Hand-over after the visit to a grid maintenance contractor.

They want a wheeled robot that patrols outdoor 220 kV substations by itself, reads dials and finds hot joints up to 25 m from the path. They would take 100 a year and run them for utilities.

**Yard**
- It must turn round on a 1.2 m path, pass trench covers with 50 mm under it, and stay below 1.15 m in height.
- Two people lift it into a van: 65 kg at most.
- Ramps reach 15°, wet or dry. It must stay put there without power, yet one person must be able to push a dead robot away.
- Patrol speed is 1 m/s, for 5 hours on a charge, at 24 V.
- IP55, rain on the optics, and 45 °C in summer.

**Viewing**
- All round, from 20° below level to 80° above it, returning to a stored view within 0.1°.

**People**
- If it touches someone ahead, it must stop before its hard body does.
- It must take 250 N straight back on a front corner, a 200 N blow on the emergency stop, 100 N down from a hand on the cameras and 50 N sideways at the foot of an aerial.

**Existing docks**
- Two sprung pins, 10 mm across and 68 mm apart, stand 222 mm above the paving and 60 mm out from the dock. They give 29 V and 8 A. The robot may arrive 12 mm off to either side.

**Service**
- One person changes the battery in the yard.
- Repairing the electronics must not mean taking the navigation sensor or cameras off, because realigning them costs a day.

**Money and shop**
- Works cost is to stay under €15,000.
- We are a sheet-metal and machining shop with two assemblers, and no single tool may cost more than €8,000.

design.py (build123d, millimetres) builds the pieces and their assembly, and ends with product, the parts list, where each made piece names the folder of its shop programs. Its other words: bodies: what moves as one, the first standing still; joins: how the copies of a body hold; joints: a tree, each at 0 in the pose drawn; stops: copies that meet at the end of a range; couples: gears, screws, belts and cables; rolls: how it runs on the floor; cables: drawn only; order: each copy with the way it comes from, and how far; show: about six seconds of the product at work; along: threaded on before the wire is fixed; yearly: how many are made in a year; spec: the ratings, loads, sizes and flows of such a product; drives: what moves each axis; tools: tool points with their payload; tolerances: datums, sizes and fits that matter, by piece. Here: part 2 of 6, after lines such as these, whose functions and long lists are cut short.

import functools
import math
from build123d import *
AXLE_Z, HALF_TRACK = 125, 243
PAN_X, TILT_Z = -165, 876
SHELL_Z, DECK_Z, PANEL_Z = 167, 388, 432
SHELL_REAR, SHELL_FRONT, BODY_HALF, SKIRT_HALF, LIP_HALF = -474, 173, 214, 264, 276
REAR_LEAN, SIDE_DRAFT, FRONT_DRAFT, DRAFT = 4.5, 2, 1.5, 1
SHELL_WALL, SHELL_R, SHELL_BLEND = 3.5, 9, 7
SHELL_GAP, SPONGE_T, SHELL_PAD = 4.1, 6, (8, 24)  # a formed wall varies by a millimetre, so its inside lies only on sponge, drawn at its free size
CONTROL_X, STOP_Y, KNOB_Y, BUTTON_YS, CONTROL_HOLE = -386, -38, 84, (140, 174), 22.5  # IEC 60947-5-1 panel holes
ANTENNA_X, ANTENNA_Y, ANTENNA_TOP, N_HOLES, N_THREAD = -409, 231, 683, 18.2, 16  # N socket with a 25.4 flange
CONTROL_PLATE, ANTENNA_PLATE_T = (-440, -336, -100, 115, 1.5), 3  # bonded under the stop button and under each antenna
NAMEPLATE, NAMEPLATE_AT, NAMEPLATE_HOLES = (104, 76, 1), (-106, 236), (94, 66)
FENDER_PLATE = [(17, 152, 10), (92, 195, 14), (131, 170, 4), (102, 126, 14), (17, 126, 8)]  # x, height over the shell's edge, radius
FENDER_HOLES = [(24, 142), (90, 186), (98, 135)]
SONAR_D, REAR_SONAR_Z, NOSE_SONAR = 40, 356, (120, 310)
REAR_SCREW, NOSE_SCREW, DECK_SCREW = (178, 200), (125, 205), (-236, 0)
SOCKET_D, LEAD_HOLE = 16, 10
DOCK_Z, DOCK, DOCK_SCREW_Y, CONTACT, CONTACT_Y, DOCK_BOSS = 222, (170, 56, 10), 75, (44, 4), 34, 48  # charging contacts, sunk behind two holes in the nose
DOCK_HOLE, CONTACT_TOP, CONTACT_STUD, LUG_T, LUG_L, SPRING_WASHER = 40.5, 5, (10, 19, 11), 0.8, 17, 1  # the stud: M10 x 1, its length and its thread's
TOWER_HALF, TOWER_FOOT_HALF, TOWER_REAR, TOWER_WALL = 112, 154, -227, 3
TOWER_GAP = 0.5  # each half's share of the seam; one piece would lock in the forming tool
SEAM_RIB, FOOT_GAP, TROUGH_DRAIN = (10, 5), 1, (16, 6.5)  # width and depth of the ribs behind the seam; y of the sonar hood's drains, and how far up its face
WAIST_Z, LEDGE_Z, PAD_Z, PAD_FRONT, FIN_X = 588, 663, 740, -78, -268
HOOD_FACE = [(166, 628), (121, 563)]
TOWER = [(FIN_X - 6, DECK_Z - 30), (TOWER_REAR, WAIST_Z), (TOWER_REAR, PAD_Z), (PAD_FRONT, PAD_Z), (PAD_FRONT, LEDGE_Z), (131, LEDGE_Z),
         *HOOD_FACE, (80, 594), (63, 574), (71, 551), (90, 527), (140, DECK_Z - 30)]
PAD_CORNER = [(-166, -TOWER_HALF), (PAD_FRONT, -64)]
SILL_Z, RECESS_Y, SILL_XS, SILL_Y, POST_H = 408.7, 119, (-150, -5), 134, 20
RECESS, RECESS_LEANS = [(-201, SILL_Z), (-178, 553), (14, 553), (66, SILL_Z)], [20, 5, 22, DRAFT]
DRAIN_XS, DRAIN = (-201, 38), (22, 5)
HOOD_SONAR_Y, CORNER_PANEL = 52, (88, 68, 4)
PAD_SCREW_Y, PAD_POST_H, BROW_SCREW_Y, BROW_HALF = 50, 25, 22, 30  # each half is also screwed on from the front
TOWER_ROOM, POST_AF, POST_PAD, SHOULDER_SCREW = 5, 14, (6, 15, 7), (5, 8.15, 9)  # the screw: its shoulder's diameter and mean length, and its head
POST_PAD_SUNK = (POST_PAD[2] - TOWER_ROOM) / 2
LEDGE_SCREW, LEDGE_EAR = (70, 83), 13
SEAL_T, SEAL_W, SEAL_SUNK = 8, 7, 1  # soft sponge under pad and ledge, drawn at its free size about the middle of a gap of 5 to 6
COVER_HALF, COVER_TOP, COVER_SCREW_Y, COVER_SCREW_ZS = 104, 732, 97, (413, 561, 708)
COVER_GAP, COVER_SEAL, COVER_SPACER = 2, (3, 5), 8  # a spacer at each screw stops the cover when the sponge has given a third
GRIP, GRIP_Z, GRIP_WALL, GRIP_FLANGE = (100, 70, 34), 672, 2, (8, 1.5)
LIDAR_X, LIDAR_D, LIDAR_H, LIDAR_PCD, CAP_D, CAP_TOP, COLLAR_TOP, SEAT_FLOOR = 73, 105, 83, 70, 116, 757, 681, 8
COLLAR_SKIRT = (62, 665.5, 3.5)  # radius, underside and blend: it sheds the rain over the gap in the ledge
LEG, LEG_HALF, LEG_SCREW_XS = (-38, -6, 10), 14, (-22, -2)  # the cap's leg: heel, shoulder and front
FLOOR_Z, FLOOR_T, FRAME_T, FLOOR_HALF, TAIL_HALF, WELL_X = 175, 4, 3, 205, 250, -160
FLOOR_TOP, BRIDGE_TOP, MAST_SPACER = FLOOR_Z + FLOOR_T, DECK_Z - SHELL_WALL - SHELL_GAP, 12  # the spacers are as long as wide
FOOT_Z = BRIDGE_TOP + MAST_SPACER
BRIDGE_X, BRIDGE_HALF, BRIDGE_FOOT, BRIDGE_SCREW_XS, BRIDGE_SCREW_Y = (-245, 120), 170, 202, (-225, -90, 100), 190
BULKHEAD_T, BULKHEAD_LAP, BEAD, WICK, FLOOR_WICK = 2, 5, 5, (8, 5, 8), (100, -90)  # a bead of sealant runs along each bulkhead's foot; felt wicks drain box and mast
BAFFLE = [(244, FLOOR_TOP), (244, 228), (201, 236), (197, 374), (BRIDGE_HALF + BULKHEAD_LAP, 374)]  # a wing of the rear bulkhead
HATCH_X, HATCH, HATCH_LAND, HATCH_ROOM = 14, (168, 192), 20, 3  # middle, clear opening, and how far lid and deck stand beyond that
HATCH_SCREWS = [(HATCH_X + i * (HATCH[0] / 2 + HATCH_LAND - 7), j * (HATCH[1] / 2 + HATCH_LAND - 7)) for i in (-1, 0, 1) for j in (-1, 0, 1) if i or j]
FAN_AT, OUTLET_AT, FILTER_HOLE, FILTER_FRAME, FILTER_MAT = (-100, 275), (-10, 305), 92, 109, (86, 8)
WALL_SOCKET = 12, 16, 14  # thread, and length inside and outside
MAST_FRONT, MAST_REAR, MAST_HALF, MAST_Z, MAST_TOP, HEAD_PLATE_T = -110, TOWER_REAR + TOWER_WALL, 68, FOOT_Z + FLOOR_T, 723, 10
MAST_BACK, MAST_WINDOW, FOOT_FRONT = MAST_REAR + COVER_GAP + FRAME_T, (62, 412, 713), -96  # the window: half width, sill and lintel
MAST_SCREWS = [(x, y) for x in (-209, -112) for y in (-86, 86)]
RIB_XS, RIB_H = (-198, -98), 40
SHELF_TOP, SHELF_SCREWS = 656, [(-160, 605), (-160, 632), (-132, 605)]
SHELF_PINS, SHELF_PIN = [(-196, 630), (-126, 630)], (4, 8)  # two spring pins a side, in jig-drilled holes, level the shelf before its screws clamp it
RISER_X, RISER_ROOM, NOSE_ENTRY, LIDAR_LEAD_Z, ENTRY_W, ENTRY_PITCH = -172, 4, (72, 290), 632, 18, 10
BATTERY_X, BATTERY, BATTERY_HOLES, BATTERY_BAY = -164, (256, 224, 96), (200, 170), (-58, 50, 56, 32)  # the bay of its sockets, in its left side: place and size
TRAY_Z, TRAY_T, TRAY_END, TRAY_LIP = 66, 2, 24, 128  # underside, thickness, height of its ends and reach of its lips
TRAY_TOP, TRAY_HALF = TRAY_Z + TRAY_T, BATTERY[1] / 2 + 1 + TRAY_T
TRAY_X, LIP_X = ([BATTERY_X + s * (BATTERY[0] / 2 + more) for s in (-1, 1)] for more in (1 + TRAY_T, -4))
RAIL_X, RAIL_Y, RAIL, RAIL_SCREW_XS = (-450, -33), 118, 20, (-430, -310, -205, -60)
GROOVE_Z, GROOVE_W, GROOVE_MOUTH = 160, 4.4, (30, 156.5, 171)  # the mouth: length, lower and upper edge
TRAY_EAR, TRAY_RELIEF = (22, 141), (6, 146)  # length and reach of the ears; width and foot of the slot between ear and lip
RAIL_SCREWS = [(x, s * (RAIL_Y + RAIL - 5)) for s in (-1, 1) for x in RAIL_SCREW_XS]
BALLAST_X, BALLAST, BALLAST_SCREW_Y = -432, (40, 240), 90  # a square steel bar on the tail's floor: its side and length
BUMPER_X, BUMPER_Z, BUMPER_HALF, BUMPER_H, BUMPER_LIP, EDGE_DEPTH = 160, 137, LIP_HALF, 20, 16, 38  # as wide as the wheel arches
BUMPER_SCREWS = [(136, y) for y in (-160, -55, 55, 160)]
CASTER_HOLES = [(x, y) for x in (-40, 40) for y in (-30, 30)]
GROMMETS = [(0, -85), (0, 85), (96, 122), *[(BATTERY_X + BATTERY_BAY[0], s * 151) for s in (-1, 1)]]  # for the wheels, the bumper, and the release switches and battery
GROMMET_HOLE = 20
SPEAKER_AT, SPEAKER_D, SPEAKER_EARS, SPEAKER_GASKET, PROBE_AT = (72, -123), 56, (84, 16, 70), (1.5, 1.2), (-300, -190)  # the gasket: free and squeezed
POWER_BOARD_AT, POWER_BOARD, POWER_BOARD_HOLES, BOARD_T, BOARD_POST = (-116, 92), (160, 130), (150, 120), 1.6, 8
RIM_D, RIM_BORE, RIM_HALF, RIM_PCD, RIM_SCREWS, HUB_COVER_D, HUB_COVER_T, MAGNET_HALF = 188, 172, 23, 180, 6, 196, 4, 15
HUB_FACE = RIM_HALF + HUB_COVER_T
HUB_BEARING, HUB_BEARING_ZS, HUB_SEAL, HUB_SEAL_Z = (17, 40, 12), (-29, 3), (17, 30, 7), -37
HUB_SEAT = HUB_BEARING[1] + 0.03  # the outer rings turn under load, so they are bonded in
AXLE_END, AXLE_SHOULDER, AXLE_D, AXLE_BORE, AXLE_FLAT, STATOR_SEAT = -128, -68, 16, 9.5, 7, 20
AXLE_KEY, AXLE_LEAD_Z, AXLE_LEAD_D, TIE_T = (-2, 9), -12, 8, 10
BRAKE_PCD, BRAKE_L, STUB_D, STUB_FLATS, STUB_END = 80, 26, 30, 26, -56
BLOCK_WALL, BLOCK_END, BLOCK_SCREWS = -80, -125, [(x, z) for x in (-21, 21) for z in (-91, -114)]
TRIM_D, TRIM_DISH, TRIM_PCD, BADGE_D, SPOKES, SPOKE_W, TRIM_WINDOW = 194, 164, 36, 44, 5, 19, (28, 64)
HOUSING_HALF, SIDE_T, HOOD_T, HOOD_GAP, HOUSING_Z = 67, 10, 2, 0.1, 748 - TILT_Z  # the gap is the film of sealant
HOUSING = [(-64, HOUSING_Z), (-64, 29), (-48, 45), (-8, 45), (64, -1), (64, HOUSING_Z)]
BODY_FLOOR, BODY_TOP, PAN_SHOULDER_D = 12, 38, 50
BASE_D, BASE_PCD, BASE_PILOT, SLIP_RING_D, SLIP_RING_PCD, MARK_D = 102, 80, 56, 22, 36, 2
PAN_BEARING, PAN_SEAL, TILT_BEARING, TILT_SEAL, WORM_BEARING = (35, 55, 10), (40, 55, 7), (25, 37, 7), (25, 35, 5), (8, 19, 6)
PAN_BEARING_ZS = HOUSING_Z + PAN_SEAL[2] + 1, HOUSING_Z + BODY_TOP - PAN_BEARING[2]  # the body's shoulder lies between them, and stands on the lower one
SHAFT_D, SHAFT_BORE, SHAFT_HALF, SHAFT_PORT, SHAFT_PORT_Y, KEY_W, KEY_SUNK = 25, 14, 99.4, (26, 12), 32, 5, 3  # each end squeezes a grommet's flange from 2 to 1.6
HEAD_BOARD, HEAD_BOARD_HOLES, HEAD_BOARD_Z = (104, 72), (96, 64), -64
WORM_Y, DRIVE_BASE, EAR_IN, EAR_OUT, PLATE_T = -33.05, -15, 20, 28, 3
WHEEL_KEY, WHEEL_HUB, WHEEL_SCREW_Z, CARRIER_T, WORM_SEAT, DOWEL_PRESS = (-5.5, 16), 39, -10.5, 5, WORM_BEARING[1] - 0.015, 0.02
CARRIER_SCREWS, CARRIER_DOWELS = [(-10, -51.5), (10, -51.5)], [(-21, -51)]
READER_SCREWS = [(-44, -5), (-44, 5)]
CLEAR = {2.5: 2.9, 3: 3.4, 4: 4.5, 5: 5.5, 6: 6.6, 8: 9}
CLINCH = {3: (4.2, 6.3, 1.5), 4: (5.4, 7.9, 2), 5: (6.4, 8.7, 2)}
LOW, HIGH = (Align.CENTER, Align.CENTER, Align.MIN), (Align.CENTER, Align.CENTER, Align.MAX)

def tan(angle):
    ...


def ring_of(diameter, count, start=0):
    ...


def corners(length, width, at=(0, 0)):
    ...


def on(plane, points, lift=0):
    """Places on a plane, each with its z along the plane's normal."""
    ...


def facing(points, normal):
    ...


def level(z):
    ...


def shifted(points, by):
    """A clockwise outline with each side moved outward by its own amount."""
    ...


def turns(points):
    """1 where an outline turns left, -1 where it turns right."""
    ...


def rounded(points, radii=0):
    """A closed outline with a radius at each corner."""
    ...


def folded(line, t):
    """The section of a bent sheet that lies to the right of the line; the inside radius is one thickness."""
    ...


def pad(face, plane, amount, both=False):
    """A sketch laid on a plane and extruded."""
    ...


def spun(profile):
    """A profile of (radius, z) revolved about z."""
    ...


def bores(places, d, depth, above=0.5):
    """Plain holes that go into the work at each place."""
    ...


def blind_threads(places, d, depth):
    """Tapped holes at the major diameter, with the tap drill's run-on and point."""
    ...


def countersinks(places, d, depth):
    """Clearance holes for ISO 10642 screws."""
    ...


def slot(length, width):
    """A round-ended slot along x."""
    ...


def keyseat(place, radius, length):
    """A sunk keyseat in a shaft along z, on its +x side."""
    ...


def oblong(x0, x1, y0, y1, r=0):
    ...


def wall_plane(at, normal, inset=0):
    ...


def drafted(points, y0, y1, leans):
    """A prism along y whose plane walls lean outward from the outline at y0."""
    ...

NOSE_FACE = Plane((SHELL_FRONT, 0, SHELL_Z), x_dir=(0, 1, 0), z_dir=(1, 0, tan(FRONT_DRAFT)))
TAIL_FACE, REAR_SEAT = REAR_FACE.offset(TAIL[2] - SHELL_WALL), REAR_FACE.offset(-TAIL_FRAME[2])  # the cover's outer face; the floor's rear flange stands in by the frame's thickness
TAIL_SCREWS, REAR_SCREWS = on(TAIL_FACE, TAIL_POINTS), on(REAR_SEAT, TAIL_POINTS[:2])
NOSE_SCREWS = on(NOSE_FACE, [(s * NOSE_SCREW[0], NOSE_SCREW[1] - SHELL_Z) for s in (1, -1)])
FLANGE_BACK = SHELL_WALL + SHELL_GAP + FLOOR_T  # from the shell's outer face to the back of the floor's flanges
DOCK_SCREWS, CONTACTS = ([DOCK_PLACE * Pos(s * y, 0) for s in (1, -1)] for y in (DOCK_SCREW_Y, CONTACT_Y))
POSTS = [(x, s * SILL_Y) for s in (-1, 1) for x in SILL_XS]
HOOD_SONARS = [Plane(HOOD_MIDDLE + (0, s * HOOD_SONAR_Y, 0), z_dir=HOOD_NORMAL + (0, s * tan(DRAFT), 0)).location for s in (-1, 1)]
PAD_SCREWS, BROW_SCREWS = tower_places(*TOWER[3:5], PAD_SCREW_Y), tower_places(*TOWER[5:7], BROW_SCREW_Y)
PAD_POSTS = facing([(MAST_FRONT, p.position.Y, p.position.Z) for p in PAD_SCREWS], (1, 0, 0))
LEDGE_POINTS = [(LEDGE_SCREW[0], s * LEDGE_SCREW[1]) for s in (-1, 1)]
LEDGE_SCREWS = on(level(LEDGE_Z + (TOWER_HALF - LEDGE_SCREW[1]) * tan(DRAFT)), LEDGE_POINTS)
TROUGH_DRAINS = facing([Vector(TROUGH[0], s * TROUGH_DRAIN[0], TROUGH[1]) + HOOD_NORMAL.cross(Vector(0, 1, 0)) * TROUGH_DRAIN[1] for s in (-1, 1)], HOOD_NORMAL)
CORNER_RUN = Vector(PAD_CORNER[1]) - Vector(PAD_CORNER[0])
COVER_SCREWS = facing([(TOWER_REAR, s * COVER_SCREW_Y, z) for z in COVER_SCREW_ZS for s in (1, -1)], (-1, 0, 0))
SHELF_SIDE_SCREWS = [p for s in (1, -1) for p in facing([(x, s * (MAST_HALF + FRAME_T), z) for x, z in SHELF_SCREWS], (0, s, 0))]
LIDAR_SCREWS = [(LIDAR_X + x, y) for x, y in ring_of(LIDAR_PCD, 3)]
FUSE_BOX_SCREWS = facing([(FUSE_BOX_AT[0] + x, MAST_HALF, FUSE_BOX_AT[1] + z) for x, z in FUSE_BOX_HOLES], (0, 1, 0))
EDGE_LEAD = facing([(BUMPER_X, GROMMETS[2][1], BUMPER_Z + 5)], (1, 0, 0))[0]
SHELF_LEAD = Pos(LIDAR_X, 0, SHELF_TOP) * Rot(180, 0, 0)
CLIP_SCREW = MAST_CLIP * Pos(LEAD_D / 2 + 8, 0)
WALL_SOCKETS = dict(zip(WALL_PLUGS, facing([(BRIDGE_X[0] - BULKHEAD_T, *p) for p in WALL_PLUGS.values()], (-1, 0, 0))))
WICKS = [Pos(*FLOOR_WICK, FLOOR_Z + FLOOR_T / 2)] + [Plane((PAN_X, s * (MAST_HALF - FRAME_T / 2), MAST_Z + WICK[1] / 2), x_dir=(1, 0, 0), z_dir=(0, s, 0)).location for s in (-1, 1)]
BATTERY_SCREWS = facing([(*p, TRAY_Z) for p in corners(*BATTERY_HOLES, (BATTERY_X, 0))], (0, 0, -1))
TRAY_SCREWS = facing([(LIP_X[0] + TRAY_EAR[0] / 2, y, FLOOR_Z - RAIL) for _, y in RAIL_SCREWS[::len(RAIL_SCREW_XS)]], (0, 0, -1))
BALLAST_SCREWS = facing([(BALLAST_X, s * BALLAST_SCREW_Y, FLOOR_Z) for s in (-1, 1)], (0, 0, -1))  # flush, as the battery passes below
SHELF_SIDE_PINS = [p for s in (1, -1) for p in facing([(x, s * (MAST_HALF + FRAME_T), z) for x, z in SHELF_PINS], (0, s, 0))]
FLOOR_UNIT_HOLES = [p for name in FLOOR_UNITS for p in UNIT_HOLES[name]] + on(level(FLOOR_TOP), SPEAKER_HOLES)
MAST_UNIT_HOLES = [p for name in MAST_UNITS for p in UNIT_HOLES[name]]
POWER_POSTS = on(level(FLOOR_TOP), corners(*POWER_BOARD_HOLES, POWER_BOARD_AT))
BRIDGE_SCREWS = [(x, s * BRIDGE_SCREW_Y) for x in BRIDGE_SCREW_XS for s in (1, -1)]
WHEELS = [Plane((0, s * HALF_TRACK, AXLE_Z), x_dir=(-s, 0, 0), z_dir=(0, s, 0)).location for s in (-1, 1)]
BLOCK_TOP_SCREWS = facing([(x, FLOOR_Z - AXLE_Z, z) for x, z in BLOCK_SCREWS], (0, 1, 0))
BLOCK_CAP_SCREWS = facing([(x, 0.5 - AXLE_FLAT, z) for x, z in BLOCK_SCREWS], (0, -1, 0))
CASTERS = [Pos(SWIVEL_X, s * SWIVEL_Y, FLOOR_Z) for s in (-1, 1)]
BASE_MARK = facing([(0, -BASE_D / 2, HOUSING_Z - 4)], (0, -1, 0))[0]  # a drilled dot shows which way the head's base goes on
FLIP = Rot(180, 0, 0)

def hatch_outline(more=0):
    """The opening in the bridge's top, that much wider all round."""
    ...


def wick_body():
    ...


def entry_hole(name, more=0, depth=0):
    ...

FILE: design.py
@functools.cache
def tower_body():
    """The right half of the tower as a solid with sharp edges; it runs on past its seam and its foot."""
    flare = (TOWER_FOOT_HALF - TOWER_HALF) / (WAIST_Z - DECK_Z)
    beyond = Vector(PAD_CORNER[0]) - CORNER_RUN, Vector(PAD_CORNER[1]) + CORNER_RUN
    with BuildPart() as pad_corner:
        with BuildSketch(level(WAIST_Z)):
            Polygon(beyond[0], (beyond[1].X, beyond[0].Y), beyond[1], align=None)
        extrude(amount=200)
        split(bisect_by=wall_plane((0, -TOWER_HALF, LEDGE_Z), (0, -tan(DRAFT), 1)), keep=Keep.TOP)
    with BuildPart() as tower:
        add(drafted(shifted(TOWER, (TOWER_HALF - 180) * tan(DRAFT)), -180, 12, [DRAFT] * len(TOWER)))
        with BuildSketch(Plane.YZ):  # upright above the waist, flared below it
            Polygon((-TOWER_HALF, 800), (-300, 800), (-300, DECK_Z - 40), (-TOWER_FOOT_HALF - 40 * flare, DECK_Z - 40), (-TOWER_HALF, WAIST_Z), align=None)
        extrude(amount=400, both=True, mode=Mode.SUBTRACT)
        with BuildSketch(Plane.XZ.offset(TOWER_HALF)):  # the hood keeps the upper width
            Polygon((82, 600), (81, WAIST_Z), (105, 550), (200, 550), (200, 600), align=None)
        extrude(amount=30, mode=Mode.SUBTRACT)
        add(pad_corner.part, mode=Mode.SUBTRACT)
        split(bisect_by=wall_plane((114, -TOWER_HALF, LEDGE_Z), (1, -0.8, 1)), keep=Keep.BOTTOM)
    return tower.part


@functools.cache
def tower_skin(t):
    """That half with its edges rounded and its side recess, t inside its outer face."""
    core = offset(offset(tower_body(), TOWER_WALL, kind=Kind.INTERSECTION), -2 * TOWER_WALL, kind=Kind.ARC)
    body = core if t else offset(core, TOWER_WALL, kind=Kind.ARC)
    with BuildPart() as recess:
        add(drafted(shifted(RECESS, [t * (1 - math.sin(a)) / math.cos(a) for a in map(math.radians, RECESS_LEANS)]), t - RECESS_Y, -165, RECESS_LEANS))
        fillet([e for e in recess.edges() if e.center().Y > -164], 3 + t)
    with BuildPart() as skin:
        add(body)
        add(recess.part, mode=Mode.SUBTRACT)
    return skin.part


def ledge_cutout():
    """Room for the lidar's seat and for the leg of its cap."""
    return (Pos(LIDAR_X, 0) * Face(Wire.make_circle(CAP_D / 2 + 0.75)) + oblong(LEG[0] - 1, LIDAR_X, -LEG_HALF - 1, LEG_HALF + 1, 3.5)).face()


def cover_opening():
    """The service opening in the tower's back, in y and z."""
    return oblong(-COVER_HALF - 0.5, COVER_HALF + 0.5, DECK_Z - 30, COVER_TOP + 0.5, 8.5)


def tower_holes(s):
    return [([HOOD_SONARS[s > 0]], SONAR_D + 0.5), (on(level(SILL_Z), [(x, s * SILL_Y) for x in SILL_XS]) + [PAD_SCREWS[s > 0]], SHOULDER_SCREW[0] + 1),
            ([BROW_SCREWS[s > 0], LEDGE_SCREWS[s > 0], TROUGH_DRAINS[s > 0]], 5)]


@functools.cache
def make_tower_right():
    outer, inner = tower_skin(0), tower_skin(TOWER_WALL)
    with BuildPart() as half:
        add(outer)
        add(inner, mode=Mode.SUBTRACT)
        split(bisect_by=level(DECK_Z + FOOT_GAP), keep=Keep.TOP)
        split(bisect_by=Plane.XZ.offset(TOWER_GAP), keep=Keep.TOP)
        add(pad(cover_opening(), Plane.YZ.offset(FIN_X - 10), TOWER_REAR + 12 - FIN_X + 10), mode=Mode.SUBTRACT)
        add([*bores([Pos(PAN_X, 0, PAD_Z + 3)], BASE_D + 1.5, 9), pad(ledge_cutout(), level(LEDGE_Z), 6, both=True)], mode=Mode.SUBTRACT)
        add([pad(Pos(x, DECK_Z) * slot(DRAIN[0], 2 * DRAIN[1]), Plane.XZ.offset(TOWER_FOOT_HALF - 7), 10) for x in DRAIN_XS], mode=Mode.SUBTRACT)
        add([hole for places, d in tower_holes(-1) for hole in bores(places, d, TOWER_WALL + 1.5)], mode=Mode.SUBTRACT)
    return half.part


def make_tower_left():
    with BuildPart() as half:
        add(make_tower_right().mirror(Plane.XZ))
    return half.part


def seam_section(inset):
    """What lies that far inside the tower's wall at its seam, in x and z."""
    wall = (TOWER_HALF - SEAM_RIB[0] / 2) * tan(DRAFT) - TOWER_WALL
    return rounded(shifted(TOWER, wall - inset), [TOWER_WALL * (k > 0) for k in turns(TOWER)])


def make_seam_rib():
    """Sponge, which follows the right half's wall as formed, down the front; the left half laps it dry. Drawn flat, in x and z, and a little into the wall."""
    with BuildPart() as rib:
        with BuildSketch():
            add(seam_section(-0.3))
            add(seam_section(SEAM_RIB[1]), mode=Mode.SUBTRACT)
            add(oblong(0, SHELL_FRONT, DECK_Z + FOOT_GAP, HOOD_FACE[0][1] + 2), mode=Mode.INTERSECT)
        extrude(amount=SEAM_RIB[0])
    return rib.part


def make_pad_rib():
    """Stands on the lidar's shelf and carries the sponge behind the seam between head and lidar. Drawn flat, in x and z."""
    with BuildPart() as rib:
        with BuildSketch():
            add(seam_section(TOWER_ROOM))
            add(oblong(MAST_FRONT + 5, PAD_FRONT - TOWER_ROOM, SHELF_TOP, PAD_Z), mode=Mode.INTERSECT)
        extrude(amount=SEAM_RIB[0])
    return rib.part


def make_rib_seal():
    """Lies on that rib and on the shelf. Drawn flat, in x and z, at its free size."""
    with BuildPart() as seal:
        with BuildSketch():
            add(seam_section(-POST_PAD_SUNK))
            add(seam_section(TOWER_ROOM + POST_PAD_SUNK), mode=Mode.SUBTRACT)
            add(oblong(MAST_FRONT + 5, LEG[0] - SEAL_W - 1, WAIST_Z, PAD_Z + 5), mode=Mode.INTERSECT)
        extrude(amount=SEAM_RIB[0])
    return seal.part


def make_fin_cheek():
    """Closes the inner side of a fin; drawn flat, in x and z."""
    lean = (TOWER_REAR - FIN_X) / (WAIST_Z - DECK_Z)
    heel, foot, top = FIN_X + TOWER_WALL + 0.4, DECK_Z + FOOT_GAP, WAIST_Z - 20
    with BuildPart() as cheek:
        with BuildSketch():
            Polygon((heel, foot), (MAST_REAR, foot), (MAST_REAR, top), (heel + lean * (top - foot), top), align=None)
        extrude(amount=TOWER_WALL)
    return cheek.part


def make_grip_cup():
    """The pocket in the rear cover; its flange is bonded to the cover's back, at z = 0."""
    with BuildPart() as cup:
        with BuildSketch():
            RectangleRounded(GRIP[0] + 2 * GRIP_FLANGE[0], GRIP[1] + 2 * GRIP_FLANGE[0], 5 + GRIP_FLANGE[0])
        extrude(amount=GRIP_FLANGE[1])
        for wall, mode in ((GRIP_WALL, Mode.ADD), (0, Mode.SUBTRACT)):
            depth = GRIP[2] - TOWER_WALL + wall
            with BuildSketch():
                RectangleRounded(GRIP[0] + 2 * wall, GRIP[1] + 2 * wall, 5 + wall)
            extrude(amount=depth, taper=3, mode=mode)
            fillet(cup.edges().filter_by_position(Axis.Z, depth - 0.01, depth + 0.01), 2 + wall)
    return cup.part


def make_rear_cover():
    """Aluminium plate, stiff enough to keep its seal squeezed between the screws."""
    with BuildPart() as cover:
        with BuildSketch(Plane.YZ.offset(TOWER_REAR)):
            add(rounded([(-COVER_HALF, DECK_Z + 1), (COVER_HALF, DECK_Z + 1), (COVER_HALF, COVER_TOP), (-COVER_HALF, COVER_TOP)], [2, 2, 8, 8]))
            with Locations((0, GRIP_Z)):
                RectangleRounded(*GRIP[:2], 5, mode=Mode.SUBTRACT)
        extrude(amount=TOWER_WALL)
        add(bores(COVER_SCREWS, CLEAR[4], TOWER_WALL), mode=Mode.SUBTRACT)
    return cover.part


def make_cover_seal():
    """A narrow band that runs inside the screws. Drawn flat, in y and z."""
    half, low, high = COVER_SCREW_Y - COVER_SPACER / 2 - 1 - COVER_SEAL[1], MAST_WINDOW[1] - 1, MAST_WINDOW[2] + 4
    with BuildPart() as seal:
        with BuildSketch():
            for more, mode in ((COVER_SEAL[1], Mode.ADD), (0, Mode.SUBTRACT)):
                add(oblong(-half - more, half + more, low - more, high + more, 6 + more), mode=mode)
        extrude(amount=COVER_SEAL[0])
    return seal.part


def make_corner_gasket():
    with BuildPart() as gasket:
        with BuildSketch():
            RectangleRounded(*CORNER_PANEL[:2], 7)
            RectangleRounded(CORNER_PANEL[0] - 24, CORNER_PANEL[1] - 24, 3, mode=Mode.SUBTRACT)
        extrude(amount=1)
    return gasket.part


def make_corner_panel():
    with BuildPart() as panel:
        with BuildSketch():
            RectangleRounded(CORNER_PANEL[0] - 2 * CORNER_PANEL[2], CORNER_PANEL[1] - 2 * CORNER_PANEL[2], 4)
        extrude(amount=1)
    return panel.part


def make_pad_seal():
    """Hugs the head's base, under the tower's pad."""
    with BuildPart() as seal:
        with BuildSketch():
            Circle(BASE_D / 2 - 0.5 + SEAL_W)
            Circle(BASE_D / 2 - 0.5, mode=Mode.SUBTRACT)
        extrude(amount=SEAL_T)
    return seal.part


def make_ledge_seal():
    """Hugs the lidar's seat and leg under the ledge; open in front, it lets water off over the shelf's tab to the hood's drains."""
    outer, inner = offset(ledge_cutout(), SEAL_W - 1.2), offset(ledge_cutout(), -1.2)
    with BuildPart() as seal:
        with BuildSketch():
            add(outer)
            add(inner, mode=Mode.SUBTRACT)
            add(oblong(LIDAR_X + 47, LIDAR_X + CAP_D, -CAP_D, CAP_D), mode=Mode.SUBTRACT)
        extrude(amount=SEAL_T)
    return seal.part


def make_control_plate():
    """Takes a blow on the stop button."""
    with BuildPart() as plate:
        with BuildSketch():
            add(oblong(*CONTROL_PLATE[:4], 8))
            with Locations((CONTROL_X, STOP_Y), (CONTROL_X, KNOB_Y)):
                Circle(CONTROL_HOLE / 2, mode=Mode.SUBTRACT)
        extrude(amount=CONTROL_PLATE[4])
    return plate.part


def make_antenna_plate():
    """Hands a push on the antenna to the shoulder's two walls."""
    with BuildPart() as plate:
        with BuildSketch():
            add(oblong(-33, 16, -13, 20, 4))
            Circle(N_THREAD / 2 + 0.25, mode=Mode.SUBTRACT)
            with GridLocations(N_HOLES, N_HOLES, 2, 2):
                Circle(CLEAR[3] / 2, mode=Mode.SUBTRACT)
        extrude(amount=ANTENNA_PLATE_T)
    return plate.part


def make_nameplate():
    with BuildPart() as plate:
        with BuildSketch():
            RectangleRounded(*NAMEPLATE[:2], 2)
            with Locations(*corners(*NAMEPLATE_HOLES)):
                Circle(CLEAR[3] / 2, mode=Mode.SUBTRACT)
        extrude(amount=NAMEPLATE[2])
    return plate.part


def make_fender_plate():
    with BuildPart() as plate:
        with BuildSketch():
            add(rounded([p[:2] for p in FENDER_PLATE], [p[2] for p in FENDER_PLATE]))
            with Locations(*FENDER_HOLES):
                Circle(CLEAR[3] / 2, mode=Mode.SUBTRACT)
        extrude(amount=NAMEPLATE[2])
    return plate.part


def make_lidar_seat():
    r, bore, top, floor = CAP_D / 2, LIDAR_D / 2 + 0.1, COLLAR_TOP - SHELF_TOP, SEAT_FLOOR
    skirt, under = COLLAR_SKIRT[0], COLLAR_SKIRT[1] - SHELF_TOP
    with BuildPart() as seat:
        add(spun([(12, 0), (r - 0.5, 0), (r, 0.5), (r, under), (skirt, under), (skirt, under + 1), (r, under + 1), (r, top - 1.5), (r - 1.5, top), (bore + 0.5, top), (bore, top - 0.5), (bore, floor), (12, floor)]))
        fillet(seat.edges().filter_by(GeomType.CIRCLE).sort_by_distance((r, 0, under + 1))[0], COLLAR_SKIRT[2])
        add(bores(on(level(floor), ring_of(LIDAR_PCD, 3)), CLEAR[4], floor), mode=Mode.SUBTRACT)
    return seat.part


def make_lidar_cap():
    heel, shoulder, front = LEG
    under = SHELF_TOP + SEAT_FLOOR + LIDAR_H + 0.5
    back = Plane((heel, 0, SHELF_TOP), x_dir=(0, -1, 0), z_dir=(SHELF_TOP - CAP_TOP, 0, shoulder - heel))
    with BuildPart() as cap:
        with BuildSketch(level(under)):
            with Locations((LIDAR_X, 0)):
                Circle(CAP_D / 2)
            Polygon((shoulder - 6, -LEG_HALF), (front, -LEG_HALF), (LIDAR_X - 36, -45), (LIDAR_X - 36, 45), (front, LEG_HALF), (shoulder - 6, LEG_HALF), align=None)
        extrude(amount=CAP_TOP - under)
        add(pad(oblong(heel, front, -LEG_HALF, LEG_HALF), level(SHELF_TOP), under - SHELF_TOP))
        split(bisect_by=back, keep=Keep.BOTTOM)
        fillet([e for e in cap.edges() if abs(abs(e.center().Y) - LEG_HALF) < 0.01 and 0.5 < abs((e % 0.5).Z) < 0.99], 3)
        fillet(cap.faces().sort_by(Axis.Z)[-1].edges(), 1.5)
        add(pad(oblong(-7, 7, 30, 94, 2), back.offset(-7), 8), mode=Mode.SUBTRACT)
        add(bores(facing([(x, 0, SHELF_TOP) for x in LEG_SCREW_XS], (0, 0, -1)), 5, 13), mode=Mode.SUBTRACT)  # M4 heat-set inserts
    return cap.part


# ================================================================ Frame
def floor_holes():
    """Plain holes of the floor: points and diameter."""
    spots = lambda places: [(p.position.X, p.position.Y) for p in places]
    return [(spots(w * p for w in WHEELS for p in BLOCK_TOP_SCREWS) + spots(c * Pos(*p) for c in CASTERS for p in CASTER_HOLES), CLEAR[8]),
            (BRIDGE_SCREWS, CLEAR[5]), (BUMPER_SCREWS, CLINCH[5][0]), (spots(FLOOR_UNIT_HOLES), CLINCH[4][0]), (spots(POWER_POSTS), CLINCH[3][0]), (GROMMETS, GROMMET_HOLE),
            ([SPEAKER_AT] + [(SPEAKER_AT[0] + x, SPEAKER_AT[1] + y) for x, y in ring_of(26, 6)], 7), ([PROBE_AT], SOCKET_D + 0.5)]


def make_floor():
    inside = lambda face, h: tuple((face.location * Pos(0, h, -SHELL_WALL - SHELL_GAP)).position)[::2]
    foot = lambda face: (inside(face, 0)[0] + (FLOOR_Z - inside(face, 0)[1]) * face.y_dir.X / face.y_dir.Z, FLOOR_Z)
    rear, nose = foot(REAR_SEAT)[0] + 13, foot(NOSE_FACE)[0] - 13
    window = DOCK_BOSS / 2 + 0.5
    edge = [(rear, TAIL_HALF - 10), (WELL_X, TAIL_HALF - 10), (WELL_X, FLOOR_HALF), (nose, FLOOR_HALF)]
    with BuildPart() as floor:
        add(pad(rounded(edge + [(x, -y) for x, y in edge[::-1]], [6] * 8), level(FLOOR_Z), FLOOR_T))
        add(pad(folded([(rear + 5, FLOOR_Z), foot(REAR_SEAT), inside(REAR_SEAT, 56)], FLOOR_T), Plane.XZ, TAIL_HALF - 25, both=True))
        add(pad(folded([inside(NOSE_FACE, 94), foot(NOSE_FACE), (nose - 5, FLOOR_Z)], FLOOR_T), Plane.XZ, 150, both=True))
        add(pad(folded([(TAIL_HALF + 3, FLOOR_Z + 36), (TAIL_HALF + 3, FLOOR_Z), (-TAIL_HALF - 3, FLOOR_Z), (-TAIL_HALF - 3, FLOOR_Z + 36)], FLOOR_T), Plane.YZ.offset(rear + 16), WELL_X - rear - 28))
        add([hole for points, d in floor_holes() for hole in bores(on(level(FLOOR_TOP), points), d, FLOOR_T)], mode=Mode.SUBTRACT)
        add(bores(REAR_SCREWS + NOSE_SCREWS, CLINCH[4][0], FLANGE_BACK + 1) + bores(DOCK_SCREWS, CLINCH[4][0], 1, FLOOR_T + 1), mode=Mode.SUBTRACT)
        add([p * pad(oblong(-window, window, -window, window, 7.5), level(-1), FLOOR_T + 2) for p in CONTACTS], mode=Mode.SUBTRACT)
        add([WICKS[0] * wick_body(), *countersinks(on(level(FLOOR_TOP), RAIL_SCREWS), 4, FLOOR_T), *countersinks(BALLAST_SCREWS, 5, FLOOR_T)], mode=Mode.SUBTRACT)
    return floor.part


def make_tray():
    """The battery's drawer. Its lips run in the rails; behind them two ears pass under the rails, where the lock screws clamp them."""
    top, (x, z, length, height) = TRAY_Z + TRAY_END, BATTERY_BAY
    ear_end, lip_start = LIP_X[0] + TRAY_EAR[0], LIP_X[0] + TRAY_EAR[0] + TRAY_RELIEF[0]
    rear, under = Plane.YZ.offset(LIP_X[0]), FLOOR_Z - RAIL - TRAY_T
    with BuildPart() as tray:
        half = [(TRAY_LIP, GROOVE_Z), (TRAY_HALF, GROOVE_Z), (TRAY_HALF, TRAY_Z)]
        add(pad(folded(half + [(-y, h) for y, h in half[::-1]], TRAY_T), rear, LIP_X[1] - LIP_X[0]))
        add(pad(oblong(LIP_X[0], ear_end, TRAY_RELIEF[1], FLOOR_Z), Plane.XZ, TRAY_LIP, both=True), mode=Mode.SUBTRACT)
        ear = pad(folded([(TRAY_EAR[1], under), (TRAY_HALF, under), (TRAY_HALF, TRAY_RELIEF[1])], TRAY_T), rear, TRAY_EAR[0])
        add([ear, ear.mirror(Plane.XZ)])
        add(pad(oblong(ear_end, lip_start, TRAY_RELIEF[1], FLOOR_Z, 2), Plane.XZ, TRAY_EAR[1], both=True), mode=Mode.SUBTRACT)
        fillet([e for e in tray.edges().filter_by(Axis.Z) if abs(e.center().Y) > TRAY_LIP - 0.1], 3)
        add(pad(folded([(TRAY_X[1], top), (TRAY_X[1], TRAY_Z), (TRAY_X[0], TRAY_Z), (TRAY_X[0], top)], TRAY_T), Plane.XZ, TRAY_HALF - 10, both=True))
        add(bores(raised(TRAY_SCREWS, TRAY_T), CLEAR[5], TRAY_T), mode=Mode.SUBTRACT)
        with BuildSketch(Plane.XZ.offset(-TRAY_HALF)):
            with Locations((BATTERY_X + x, TRAY_TOP + z)):
                RectangleRounded(length + 4, height + 4, 8)
        extrude(amount=TRAY_T, mode=Mode.SUBTRACT)
        add(bores(BATTERY_SCREWS, CLEAR[5], TRAY_T), mode=Mode.SUBTRACT)
    return tray.part


def rail_groove():
    """In x and z: it flares at the rear, and its front end is the drawer's stop."""
    rear, (lead, low, high), end, roof = RAIL_X[0], GROOVE_MOUTH, LIP_X[1] + GROOVE_W / 2, GROOVE_Z + GROOVE_W
    return rounded([(rear - 5, low), (rear, low), (rear + lead, GROOVE_Z), (end, GROOVE_Z), (end, roof), (rear + lead, roof), (rear, high), (rear - 5, high)], [0, 0, 0, 2.1, 2.1, 0, 0, 0])

def make_rail_right():
    with BuildPart() as rail:
        add(pad(oblong(*RAIL_X, -RAIL_Y - RAIL, -RAIL_Y), level(FLOOR_Z), -RAIL))
        add(pad(rail_groove(), Plane.XZ.offset(RAIL_Y), TRAY_LIP + 0.5 - RAIL_Y), mode=Mode.SUBTRACT)
        add(blind_threads(on(level(FLOOR_Z), RAIL_SCREWS[:len(RAIL_SCREW_XS)]), 4, 10) + blind_threads(TRAY_SCREWS[:1], 5, 12), mode=Mode.SUBTRACT)
    return rail.part


def make_rail_left():
    with BuildPart() as rail:
        add(make_rail_right().mirror(Plane.XZ))
    return rail.part


def make_ballast():
    """Keeps the casters down when the robot brakes on a descent."""
    side_length, length = BALLAST
    with BuildPart() as bar:
        add(pad(oblong(BALLAST_X - side_length / 2, BALLAST_X + side_length / 2, -length / 2, length / 2), level(FLOOR_TOP), side_length))
        add(blind_threads(raised(BALLAST_SCREWS, -FLOOR_T), 5, 10), mode=Mode.SUBTRACT)
    return bar.part


def make_hatch():
    with BuildPart() as hatch:
        with BuildSketch():
            add(hatch_outline(HATCH_LAND))
            with Locations(*HATCH_SCREWS):
                Circle(CLEAR[4] / 2, mode=Mode.SUBTRACT)
        extrude(amount=FRAME_T)
    return hatch.part


def make_hatch_seal():
    """A band like the rear cover's, inside the screws and their spacers."""
    with BuildPart() as seal:
        with BuildSketch():
            add(hatch_outline(2 + COVER_SEAL[1]))
            add(hatch_outline(2), mode=Mode.SUBTRACT)
        extrude(amount=COVER_SEAL[0])
    return seal.part


def make_speaker_gasket():
    with BuildPart() as gasket:
        with BuildSketch():
            Circle(SPEAKER_D / 2)
            SlotOverall(*SPEAKER_EARS[:2])
            Circle(SPEAKER_D / 2 - 5, mode=Mode.SUBTRACT)
            with GridLocations(SPEAKER_EARS[2], 0, 2, 1):
                Circle(CLEAR[4] / 2, mode=Mode.SUBTRACT)
        extrude(amount=SPEAKER_GASKET[0])
    return gasket.part


def make_bridge():
    """Carries deck, tower and mast, and is the top and the sides of the electronics box."""
    half = [(BRIDGE_FOOT, FLOOR_TOP + FRAME_T), (BRIDGE_HALF, FLOOR_TOP + FRAME_T), (BRIDGE_HALF, BRIDGE_TOP)]
    top = level(BRIDGE_TOP)
    with BuildPart() as bridge:
        add(pad(folded([(-y, z) for y, z in half] + half[::-1], FRAME_T), Plane.YZ.offset(BRIDGE_X[0]), BRIDGE_X[1] - BRIDGE_X[0]))
        add(bores(on(level(FLOOR_TOP + FRAME_T), BRIDGE_SCREWS) + on(top, MAST_SCREWS), CLINCH[5][0], FRAME_T) + bores(on(top, POSTS + HATCH_SCREWS + [DECK_SCREW]), CLINCH[4][0], FRAME_T), mode=Mode.SUBTRACT)
        add([entry_hole("Riser entry", RISER_ROOM, MAST_SPACER + FRAME_T), pad(hatch_outline(), top, -FRAME_T)], mode=Mode.SUBTRACT)
    return bridge.part


def make_bridge_rib():
    """Keeps the mast from rocking on the bridge's top; drawn flat, in y and z."""
    y, top = BRIDGE_HALF - FRAME_T - 0.1, BRIDGE_TOP - FRAME_T
    half = [(y, top - RIB_H), (y, top - 8), (y - 8, top)]
    with BuildPart() as rib:
        with BuildSketch():
            Polygon(*half, *[(-a, b) for a, b in half[::-1]], align=None)
        extrude(amount=FRAME_T)
    return rib.part


def bulkhead(x, half, radii, filter_at, holes):
    """Laps an end of the bridge with its feet and their bends, and is welded to it all round, standing on the same table."""
    with BuildPart() as wall:
        with BuildSketch(Plane.YZ.offset(x)):
            add(rounded(half + [(-y, z) for y, z in half[::-1]], radii + radii[::-1]))
            with Locations(filter_at):
                Rectangle(FILTER_HOLE, FILTER_HOLE, mode=Mode.SUBTRACT)
        extrude(amount=BULKHEAD_T)
        add(holes, mode=Mode.SUBTRACT)
    return wall.part


def make_rear_bulkhead():
    """Its wings keep the tyres' spray and the warm air from the fan and the backs of the controls."""
    return bulkhead(BRIDGE_X[0] - BULKHEAD_T, BAFFLE + [(BAFFLE[-1][0], BRIDGE_TOP)], [0, 4, 8, 4, 2, 3], FAN_AT, bores(WALL_SOCKETS.values(), WALL_SOCKET[0] + 0.3, BULKHEAD_T))


def make_front_bulkhead():
    edge, toe = BRIDGE_HALF + BULKHEAD_LAP, FLOOR_TOP + FRAME_T + BULKHEAD_LAP
    return bulkhead(BRIDGE_X[1], [(BRIDGE_FOOT, FLOOR_TOP), (BRIDGE_FOOT, toe), (edge, toe), (edge, BRIDGE_TOP)], [0, 2, 4, 4], OUTLET_AT, [entry_hole("Nose entry")])


def make_mast():
    half = [(MAST_BACK, MAST_HALF), (MAST_FRONT, MAST_HALF)]
    with BuildPart() as mast:
        add(pad(folded(half + [(x, -y) for x, y in half[::-1]], FRAME_T), level(MAST_Z), MAST_TOP - MAST_Z))
        add(bores(MAST_UNIT_HOLES + PAD_POSTS + [CLIP_SCREW], CLINCH[4][0], 7) + bores(SHELF_SIDE_SCREWS, CLINCH[5][0], 7), mode=Mode.SUBTRACT)
        add(bores(FUSE_BOX_SCREWS, CLEAR[4], FRAME_T) + bores(SHELF_SIDE_PINS, *SHELF_PIN) + [entry_hole("Lidar entry"), *[p * wick_body() for p in WICKS[1:]]], mode=Mode.SUBTRACT)
    return mast.part


def make_mast_frame():
    """Welded to the mast's back, foot and head plate: one flat face for the rear cover's seal."""
    half, sill, lintel = MAST_WINDOW
    with BuildPart() as frame:
        with BuildSketch(Plane.YZ.offset(MAST_BACK - FRAME_T)):
            add(oblong(-COVER_HALF - 1.5, COVER_HALF + 1.5, FOOT_Z, MAST_TOP + HEAD_PLATE_T, 5))
            add(oblong(-half, half, sill, lintel, 5), mode=Mode.SUBTRACT)
        extrude(amount=FRAME_T)
        add(bores(COVER_SCREWS, CLINCH[4][0], MAST_BACK - TOWER_REAR), mode=Mode.SUBTRACT)
    return frame.part


def make_mast_foot():
    with BuildPart() as foot:
        add(pad(rounded([(MAST_BACK, -COVER_HALF), (FOOT_FRONT, -COVER_HALF), (FOOT_FRONT, COVER_HALF), (MAST_BACK, COVER_HALF)], [0, 6, 6, 0]), level(FOOT_Z), FLOOR_T))
        add(bores(on(level(MAST_Z), MAST_SCREWS), CLEAR[5], FLOOR_T) + [entry_hole("Riser entry")], mode=Mode.SUBTRACT)
    return foot.part


def make_head_plate():
    with BuildPart() as plate:
        add(pad(oblong(MAST_BACK, MAST_FRONT + 4, -MAST_HALF - 4, MAST_HALF + 4, 3), level(MAST_TOP), HEAD_PLATE_T))
        with Locations((PAN_X, 0, MAST_TOP + HEAD_PLATE_T)):
            Hole(BASE_PILOT / 2 + 0.2)
            with PolarLocations(BASE_PCD / 2, 4, 45):
                Hole(CLEAR[6] / 2)
    return plate.part


def make_lidar_shelf():
    out, root, ear, tip = MAST_HALF + FRAME_T, SHELF_PINS[0][0] - 10, LEDGE_SCREW[0], LIDAR_X + 50
    tab = (BROW_SCREWS[0] * Pos(0, 0, -TOWER_WALL - TOWER_ROOM)).position  # it lies under the brow, which slopes at 45 degrees
    with BuildPart() as shelf:
        add(pad(folded([(-out, SHELF_TOP - 66), (-out, SHELF_TOP), (out, SHELF_TOP), (out, SHELF_TOP - 66)], FRAME_T), Plane.YZ.offset(root), tip - root))
        add(pad(oblong(root - 1, MAST_FRONT + 2, SHELF_TOP - 14, SHELF_TOP + 1), Plane.XZ, out + 1, both=True), mode=Mode.SUBTRACT)  # the ears reach back beside the mast
        add(pad(rounded([(MAST_FRONT + 20, SHELF_TOP - 66), (20, SHELF_TOP - 24), (tip + 1, SHELF_TOP - 24), (tip + 1, SHELF_TOP - 66)]), Plane.XZ, out + 1, both=True), mode=Mode.SUBTRACT)
        add([pad(oblong(ear - LEDGE_EAR - 5, tip + 1, s * (out - 2 * FRAME_T - 1), s * (out + 1)), level(SHELF_TOP), -30) for s in (1, -1)], mode=Mode.SUBTRACT)
        add(pad(oblong(ear - LEDGE_EAR, ear + LEDGE_EAR, -LEDGE_SCREW[1] - LEDGE_EAR, LEDGE_SCREW[1] + LEDGE_EAR, 6), level(SHELF_TOP), -FRAME_T))  # carries the tower's ledge
        add(bores(on(level(SHELF_TOP), LEDGE_POINTS), CLINCH[4][0], FRAME_T), mode=Mode.SUBTRACT)
        add(bores(on(level(SHELF_TOP), LIDAR_SCREWS + [(x, 0) for x in LEG_SCREW_XS]), CLEAR[4], FRAME_T) + bores([SHELF_LEAD], GROMMET_HOLE, 1, FRAME_T), mode=Mode.SUBTRACT)
        add(pad(folded([(tip - 5, SHELF_TOP), (tab.X + tab.Z - SHELF_TOP, SHELF_TOP), (tab.X + 7, tab.Z - 7)], FRAME_T), Plane.XZ, BROW_HALF, both=True))
        add(bores(SHELF_SIDE_SCREWS, CLEAR[5], FRAME_T) + bores(SHELF_SIDE_PINS, *SHELF_PIN) + bores(BROW_SCREWS, CLINCH[4][0], TOWER_WALL + TOWER_ROOM + FRAME_T + 1), mode=Mode.SUBTRACT)
    return shelf.part


def make_bumper_rail():
    """A channel: its lower lip stiffens the ends that stand out before the tyres."""
    low = BUMPER_Z - BUMPER_H / 2
    with BuildPart() as rail:
        add(pad(folded([(BUMPER_X - 36, FLOOR_Z), (BUMPER_X, FLOOR_Z), (BUMPER_X, low), (BUMPER_X - BUMPER_LIP, low)], FRAME_T), Plane.XZ, BUMPER_HALF, both=True))
        add([pad(oblong(s * (FLOOR_HALF - 20), s * 300, low + BUMPER_H, FLOOR_TOP + 5, 3), Plane.YZ.offset(BUMPER_X), 40, both=True) for s in (1, -1)], mode=Mode.SUBTRACT)  # the ends pass under the fenders
        add(bores(on(level(FLOOR_Z), BUMPER_SCREWS), CLEAR[5], FRAME_T) + bores([EDGE_LEAD], 7, FRAME_T), mode=Mode.SUBTRACT)
    return rail.part


def make_dock_block():
    """Lies behind the floor's nose flange; a boss insulates each contact in its window."""
    contacts = (CONTACT_Y, 0), (-CONTACT_Y, 0)
    with BuildPart() as block:
        with BuildSketch():
            RectangleRounded(*DOCK[:2], 8)
        extrude(amount=-DOCK[2])
        with BuildSketch():
            with Locations(*contacts):
                RectangleRounded(DOCK_BOSS, DOCK_BOSS, 7)
        extrude(amount=FLOOR_T)
        with BuildSketch(level(CONTACT_TOP - CONTACT[1])):
            with Locations(*contacts):
                Circle(CONTACT[0] / 2 + 0.2)
        extrude(amount=CONTACT[1], mode=Mode.SUBTRACT)
        with Locations(*contacts):
            Hole(CONTACT_STUD[0] / 2 + 0.1)
        with Locations((DOCK_SCREW_Y, 0), (-DOCK_SCREW_Y, 0)):
            Hole(CLEAR[4] / 2)
    return block.part


def make_dock_contact():
    """Plate and stud are one piece. The lug is screwed onto the stud's end, metal on metal; the nut on the block carries no current."""
    r, t, stud, length = CONTACT[0] / 2, CONTACT[1], CONTACT_STUD[0] / 2, CONTACT_STUD[1]
    with BuildPart() as contact:
        add(spun([(0, t), (r - 0.5, t), (r, t - 0.5), (r, 0), (stud, 0), (stud, 0.7 - length), (stud - 0.7, -length), (0, -length)]))
        add(blind_threads([Pos(0, 0, -length) * FLIP], 4, 8), mode=Mode.SUBTRACT)
    return contact.part


def make_board(size, holes):
    with BuildPart() as board:
        with BuildSketch():
            Rectangle(*size)
            with Locations(*corners(*holes)):
                Circle(1.6, mode=Mode.SUBTRACT)
        extrude(amount=BOARD_T)
    return board.part


def make_power_board():
    return make_board(POWER_BOARD, POWER_BOARD_HOLES)


def make_head_board():
    return make_board(HEAD_BOARD, HEAD_BOARD_HOLES)


# ================================================================ Drive wheels
def make_axle():
    end, seat, collar = AXLE_D / 2 - 0.01, HUB_BEARING[0] / 2, HUB_BEARING_ZS[0] + HUB_BEARING[2]
    stator, tip, bore = STATOR_SEAT / 2 + 0.01, HUB_BEARING_ZS[1] + HUB_BEARING[2], AXLE_BORE / 2
    with BuildPart() as axle:
        add(spun([(bore, AXLE_END), (end - 0.8, AXLE_END), (end, AXLE_END + 0.8), (end, AXLE_SHOULDER), (seat - 0.2, AXLE_SHOULDER), (seat, AXLE_SHOULDER + 0.6), (seat, collar),
                  (11.5, collar), (11.5, -7), (stator, -7), (stator, 2.4), (stator - 0.3, 3), (seat, 3), (seat, tip - 0.5), (seat - 0.5, tip), (bore, tip)]))
        add(pad(oblong(-10, 10, -12, -AXLE_FLAT), level(AXLE_END), BLOCK_WALL - AXLE_END), mode=Mode.SUBTRACT)
        add(keyseat(Pos(0, 0, AXLE_KEY[0]) * Rot(0, 0, -90), STATOR_SEAT / 2, AXLE_KEY[1]), mode=Mode.SUBTRACT)
        add(bores(facing([(0, -12, AXLE_LEAD_Z)], (0, -1, 0)), AXLE_LEAD_D, 12), mode=Mode.SUBTRACT)
    return axle.part


def make_rim():
    r, bore = RIM_D / 2, RIM_BORE / 2
    with BuildPart() as rim:
        half = [(bore, RIM_HALF - 0.5), (bore + 0.5, RIM_HALF), (r - 0.8, RIM_HALF), (r, RIM_HALF - 0.8)]
        shoulder = [(bore, 3 - RIM_HALF), (bore - 2, 3 - RIM_HALF), (bore - 2, -MAGNET_HALF), (bore, -MAGNET_HALF)]  # the magnet ring stops on it
        add(spun(half + [(x, -z) for x, z in half[::-1]] + shoulder))
        for turn in (Rot(), FLIP):
            add(blind_threads([turn * p for p in on(level(RIM_HALF), ring_of(RIM_PCD, RIM_SCREWS))], 4, 10), mode=Mode.SUBTRACT)
    return rim.part


def cover_edge(s):
    """The rim of a hub cover, from its outer face round to its locating spigot."""
    r, spigot = HUB_COVER_D / 2, RIM_BORE / 2 - 0.03
    return [(x, s * z) for x, z in [(r - 0.5, HUB_FACE), (r, HUB_FACE - 0.5), (r, RIM_HALF), (spigot, RIM_HALF), (spigot, RIM_HALF - 1.5), (spigot - 0.5, RIM_HALF - 2)]]


def make_inner_cover():
    seat, seal, z = HUB_SEAT / 2, HUB_SEAL[1] / 2, HUB_BEARING_ZS[0]
    mouth = z + HUB_BEARING[2]
    with BuildPart() as cover:
        add(spun([*cover_edge(-1), (25, 2 - RIM_HALF), (25, mouth), (seat + 0.5, mouth), (seat, mouth - 0.5), (seat, z), (seal + 0.5, z), (seal, z - 0.5), (seal, HUB_SEAL_Z), (9, HUB_SEAL_Z),
                  (9, STUB_END), (STUB_D / 2 - 1, STUB_END), (STUB_D / 2, STUB_END + 1), (STUB_D / 2, -40), (22, -40), (25, -37), (25, -HUB_FACE)]))
        add([pad(oblong(-20, 20, s * STUB_FLATS / 2, s * 20), level(STUB_END), 12) for s in (1, -1)], mode=Mode.SUBTRACT)  # drives the brake's disc
        add(countersinks([FLIP * p for p in on(level(HUB_FACE), ring_of(RIM_PCD, RIM_SCREWS))], 4, HUB_COVER_T), mode=Mode.SUBTRACT)
    return cover.part


def make_outer_cover():
    seat, z = HUB_SEAT / 2, HUB_BEARING_ZS[1]
    floor = z + HUB_BEARING[2]
    with BuildPart() as cover:
        add(spun([(0, HUB_FACE), *cover_edge(1), (26, RIM_HALF - 2), (26, z), (seat + 0.5, z), (seat, z + 0.5), (seat, floor), (15, floor), (15, 21), (3.05, 21), (3.05, 24), (0, 24)]))
        add(countersinks(on(level(HUB_FACE), ring_of(RIM_PCD, RIM_SCREWS)), 4, HUB_COVER_T), mode=Mode.SUBTRACT)
        add(blind_threads(on(level(HUB_FACE), ring_of(TRIM_PCD, 3)), 3, 7.5), mode=Mode.SUBTRACT)
    return cover.part


def spoke_windows(count, spoke, inner, outer, corner):
    """The windows between parallel spokes."""
    with BuildSketch() as windows:
        Circle(outer)
        Circle(inner, mode=Mode.SUBTRACT)
        with PolarLocations(0, count):
            Rectangle(outer + 5, spoke, align=(Align.MIN, Align.CENTER), mode=Mode.SUBTRACT)
        fillet(windows.vertices(), corner)
    return windows.faces()


def make_trim_disc():
    r = TRIM_D / 2
    with BuildPart() as disc:
        add(spun([(8, 0), (r, 0), (r, 6), (TRIM_DISH / 2 + 2, 6), (TRIM_DISH / 2, 4), (BADGE_D / 2 + 2.5, 4), (BADGE_D / 2 + 2.5, 3), (8, 3)]))
        fillet(disc.faces().sort_by(Axis.Z)[-1].outer_wire().edges(), 3)
        add([pad(w, Plane.XY, 6) for w in spoke_windows(SPOKES, SPOKE_W, *TRIM_WINDOW, 3.2)], mode=Mode.SUBTRACT)
        add(countersinks(on(level(3), ring_of(TRIM_PCD, 3)), 3, 3), mode=Mode.SUBTRACT)
    return disc.part


def make_badge():
    with BuildPart() as badge:
        Cylinder(BADGE_D / 2, 2, align=LOW)
    return badge.part


def make_axle_block():
    top = FLOOR_Z - AXLE_Z
    with BuildPart() as block:
        add(pad(oblong(-44, 44, -29, top, 4), level(BLOCK_WALL), AXLE_SHOULDER - BLOCK_WALL))
        add(pad(oblong(-31, 31, 0.5 - AXLE_FLAT, top, 2), level(BLOCK_END), BLOCK_WALL - BLOCK_END))
        with Locations(level(AXLE_SHOULDER)):
            CounterSinkHole(AXLE_D / 2, AXLE_D / 2 + 0.2, counter_sink_angle=90)
        add(blind_threads(on(level(AXLE_SHOULDER), ring_of(BRAKE_PCD, 3, 90)[:1]), 5, 12) + bores(on(level(AXLE_SHOULDER), ring_of(BRAKE_PCD, 3, 90)[1:]), 5, 12), mode=Mode.SUBTRACT)
        add(blind_threads(BLOCK_TOP_SCREWS, 8, 18) + blind_threads(BLOCK_CAP_SCREWS, 6, 14), mode=Mode.SUBTRACT)
    return block.part


def make_axle_tie():
    """Each end presses on an axle's flat; the waist keeps the wheels from splaying."""
    inner, outer = HALF_TRACK + BLOCK_END + 1, HALF_TRACK + BLOCK_WALL - 1
    quarter = [(8, inner - 23), (31, inner), (31, outer)]
    half = quarter + [(-x, y) for x, y in quarter[::-1]]
    with BuildPart() as tie:
        add(pad(rounded(half + [(-x, -y) for x, y in half], [20, 6, 4, 4, 6, 20] * 2), Plane.XY, TIE_T))
        add(bores(on(level(TIE_T), [(x, s * (HALF_TRACK + z)) for x, z in BLOCK_SCREWS for s in (1, -1)]), CLEAR[6], TIE_T), mode=Mode.SUBTRACT)
    return tie.part


# ================================================================ Head
def make_pan_spindle():
    """Stands still on the mast; its flange is the head's thin round base."""
    foot, r, seat = MAST_TOP + HEAD_PLATE_T - TILT_Z, SHAFT_D / 2 - 0.01, PAN_BEARING[0] / 2
    flange, wheel = HOUSING_Z - 1.5, HOUSING_Z + BODY_TOP - DRIVE_BASE
    step, shoulder, tip = HOUSING_Z + BODY_TOP - 1.5, PAN_BEARING_ZS[0], wheel + 17.5
    with BuildPart() as spindle:
        add(spun([(SLIP_RING_D / 2 + 0.25, foot - 3), (BASE_PILOT / 2 - 0.5, foot - 3), (BASE_PILOT / 2, foot - 2.5), (BASE_PILOT / 2, foot), (BASE_D / 2, foot), (BASE_D / 2, flange - 1), (BASE_D / 2 - 1, flange),
                  (PAN_SEAL[0] / 2, flange), (PAN_SEAL[0] / 2, shoulder - 1), (PAN_SEAL[0] / 2 - 0.5, shoulder), (seat, shoulder), (seat, step - 0.5), (seat - 0.5, step), (r, step), (r, tip - 1), (r - 1, tip),
                  (SHAFT_BORE / 2, tip), (SHAFT_BORE / 2, foot + 24), (SLIP_RING_D / 2 + 0.25, foot + 24)]))
        with Locations(level(flange)):
            with PolarLocations(BASE_PCD / 2, 4, 45):
                Hole(3)  # M6: the head comes off in one piece, by screws from inside the mast
        add(blind_threads([Pos(x, y, foot - 3) * FLIP for x, y in ring_of(SLIP_RING_PCD, 3)], 3, 7.5), mode=Mode.SUBTRACT)
        add([keyseat(Pos(0, 0, wheel + WHEEL_KEY[0]), SHAFT_D / 2, WHEEL_KEY[1]), *bores([BASE_MARK], MARK_D, MARK_D)], mode=Mode.SUBTRACT)
    return spindle.part


def drive_holes(plane):
    """What the worm drive asks of the face that it stands on."""
    base = plane.offset(DRIVE_BASE)
    return blind_threads(on(base, CARRIER_SCREWS), 4, 6.2) + blind_threads(on(base, READER_SCREWS), 3, 6) + dowel_holes(on(base, CARRIER_DOWELS))


def dowel_holes(places, d=3, depth=6):
    """Reamed holes, with the drill's run-on and point."""
    r = round(d) / 2 - 0.1
    hole = spun([(0, 1), (d / 2, 1), (d / 2, -depth), (r, -depth), (r, -depth - 1), (0, -depth - 1 - r * tan(31))])
    return [p * hole for p in places]


CORE = shifted(HOUSING, [-HOOD_T - HOOD_GAP] * 5 + [0])  # what the hood wraps
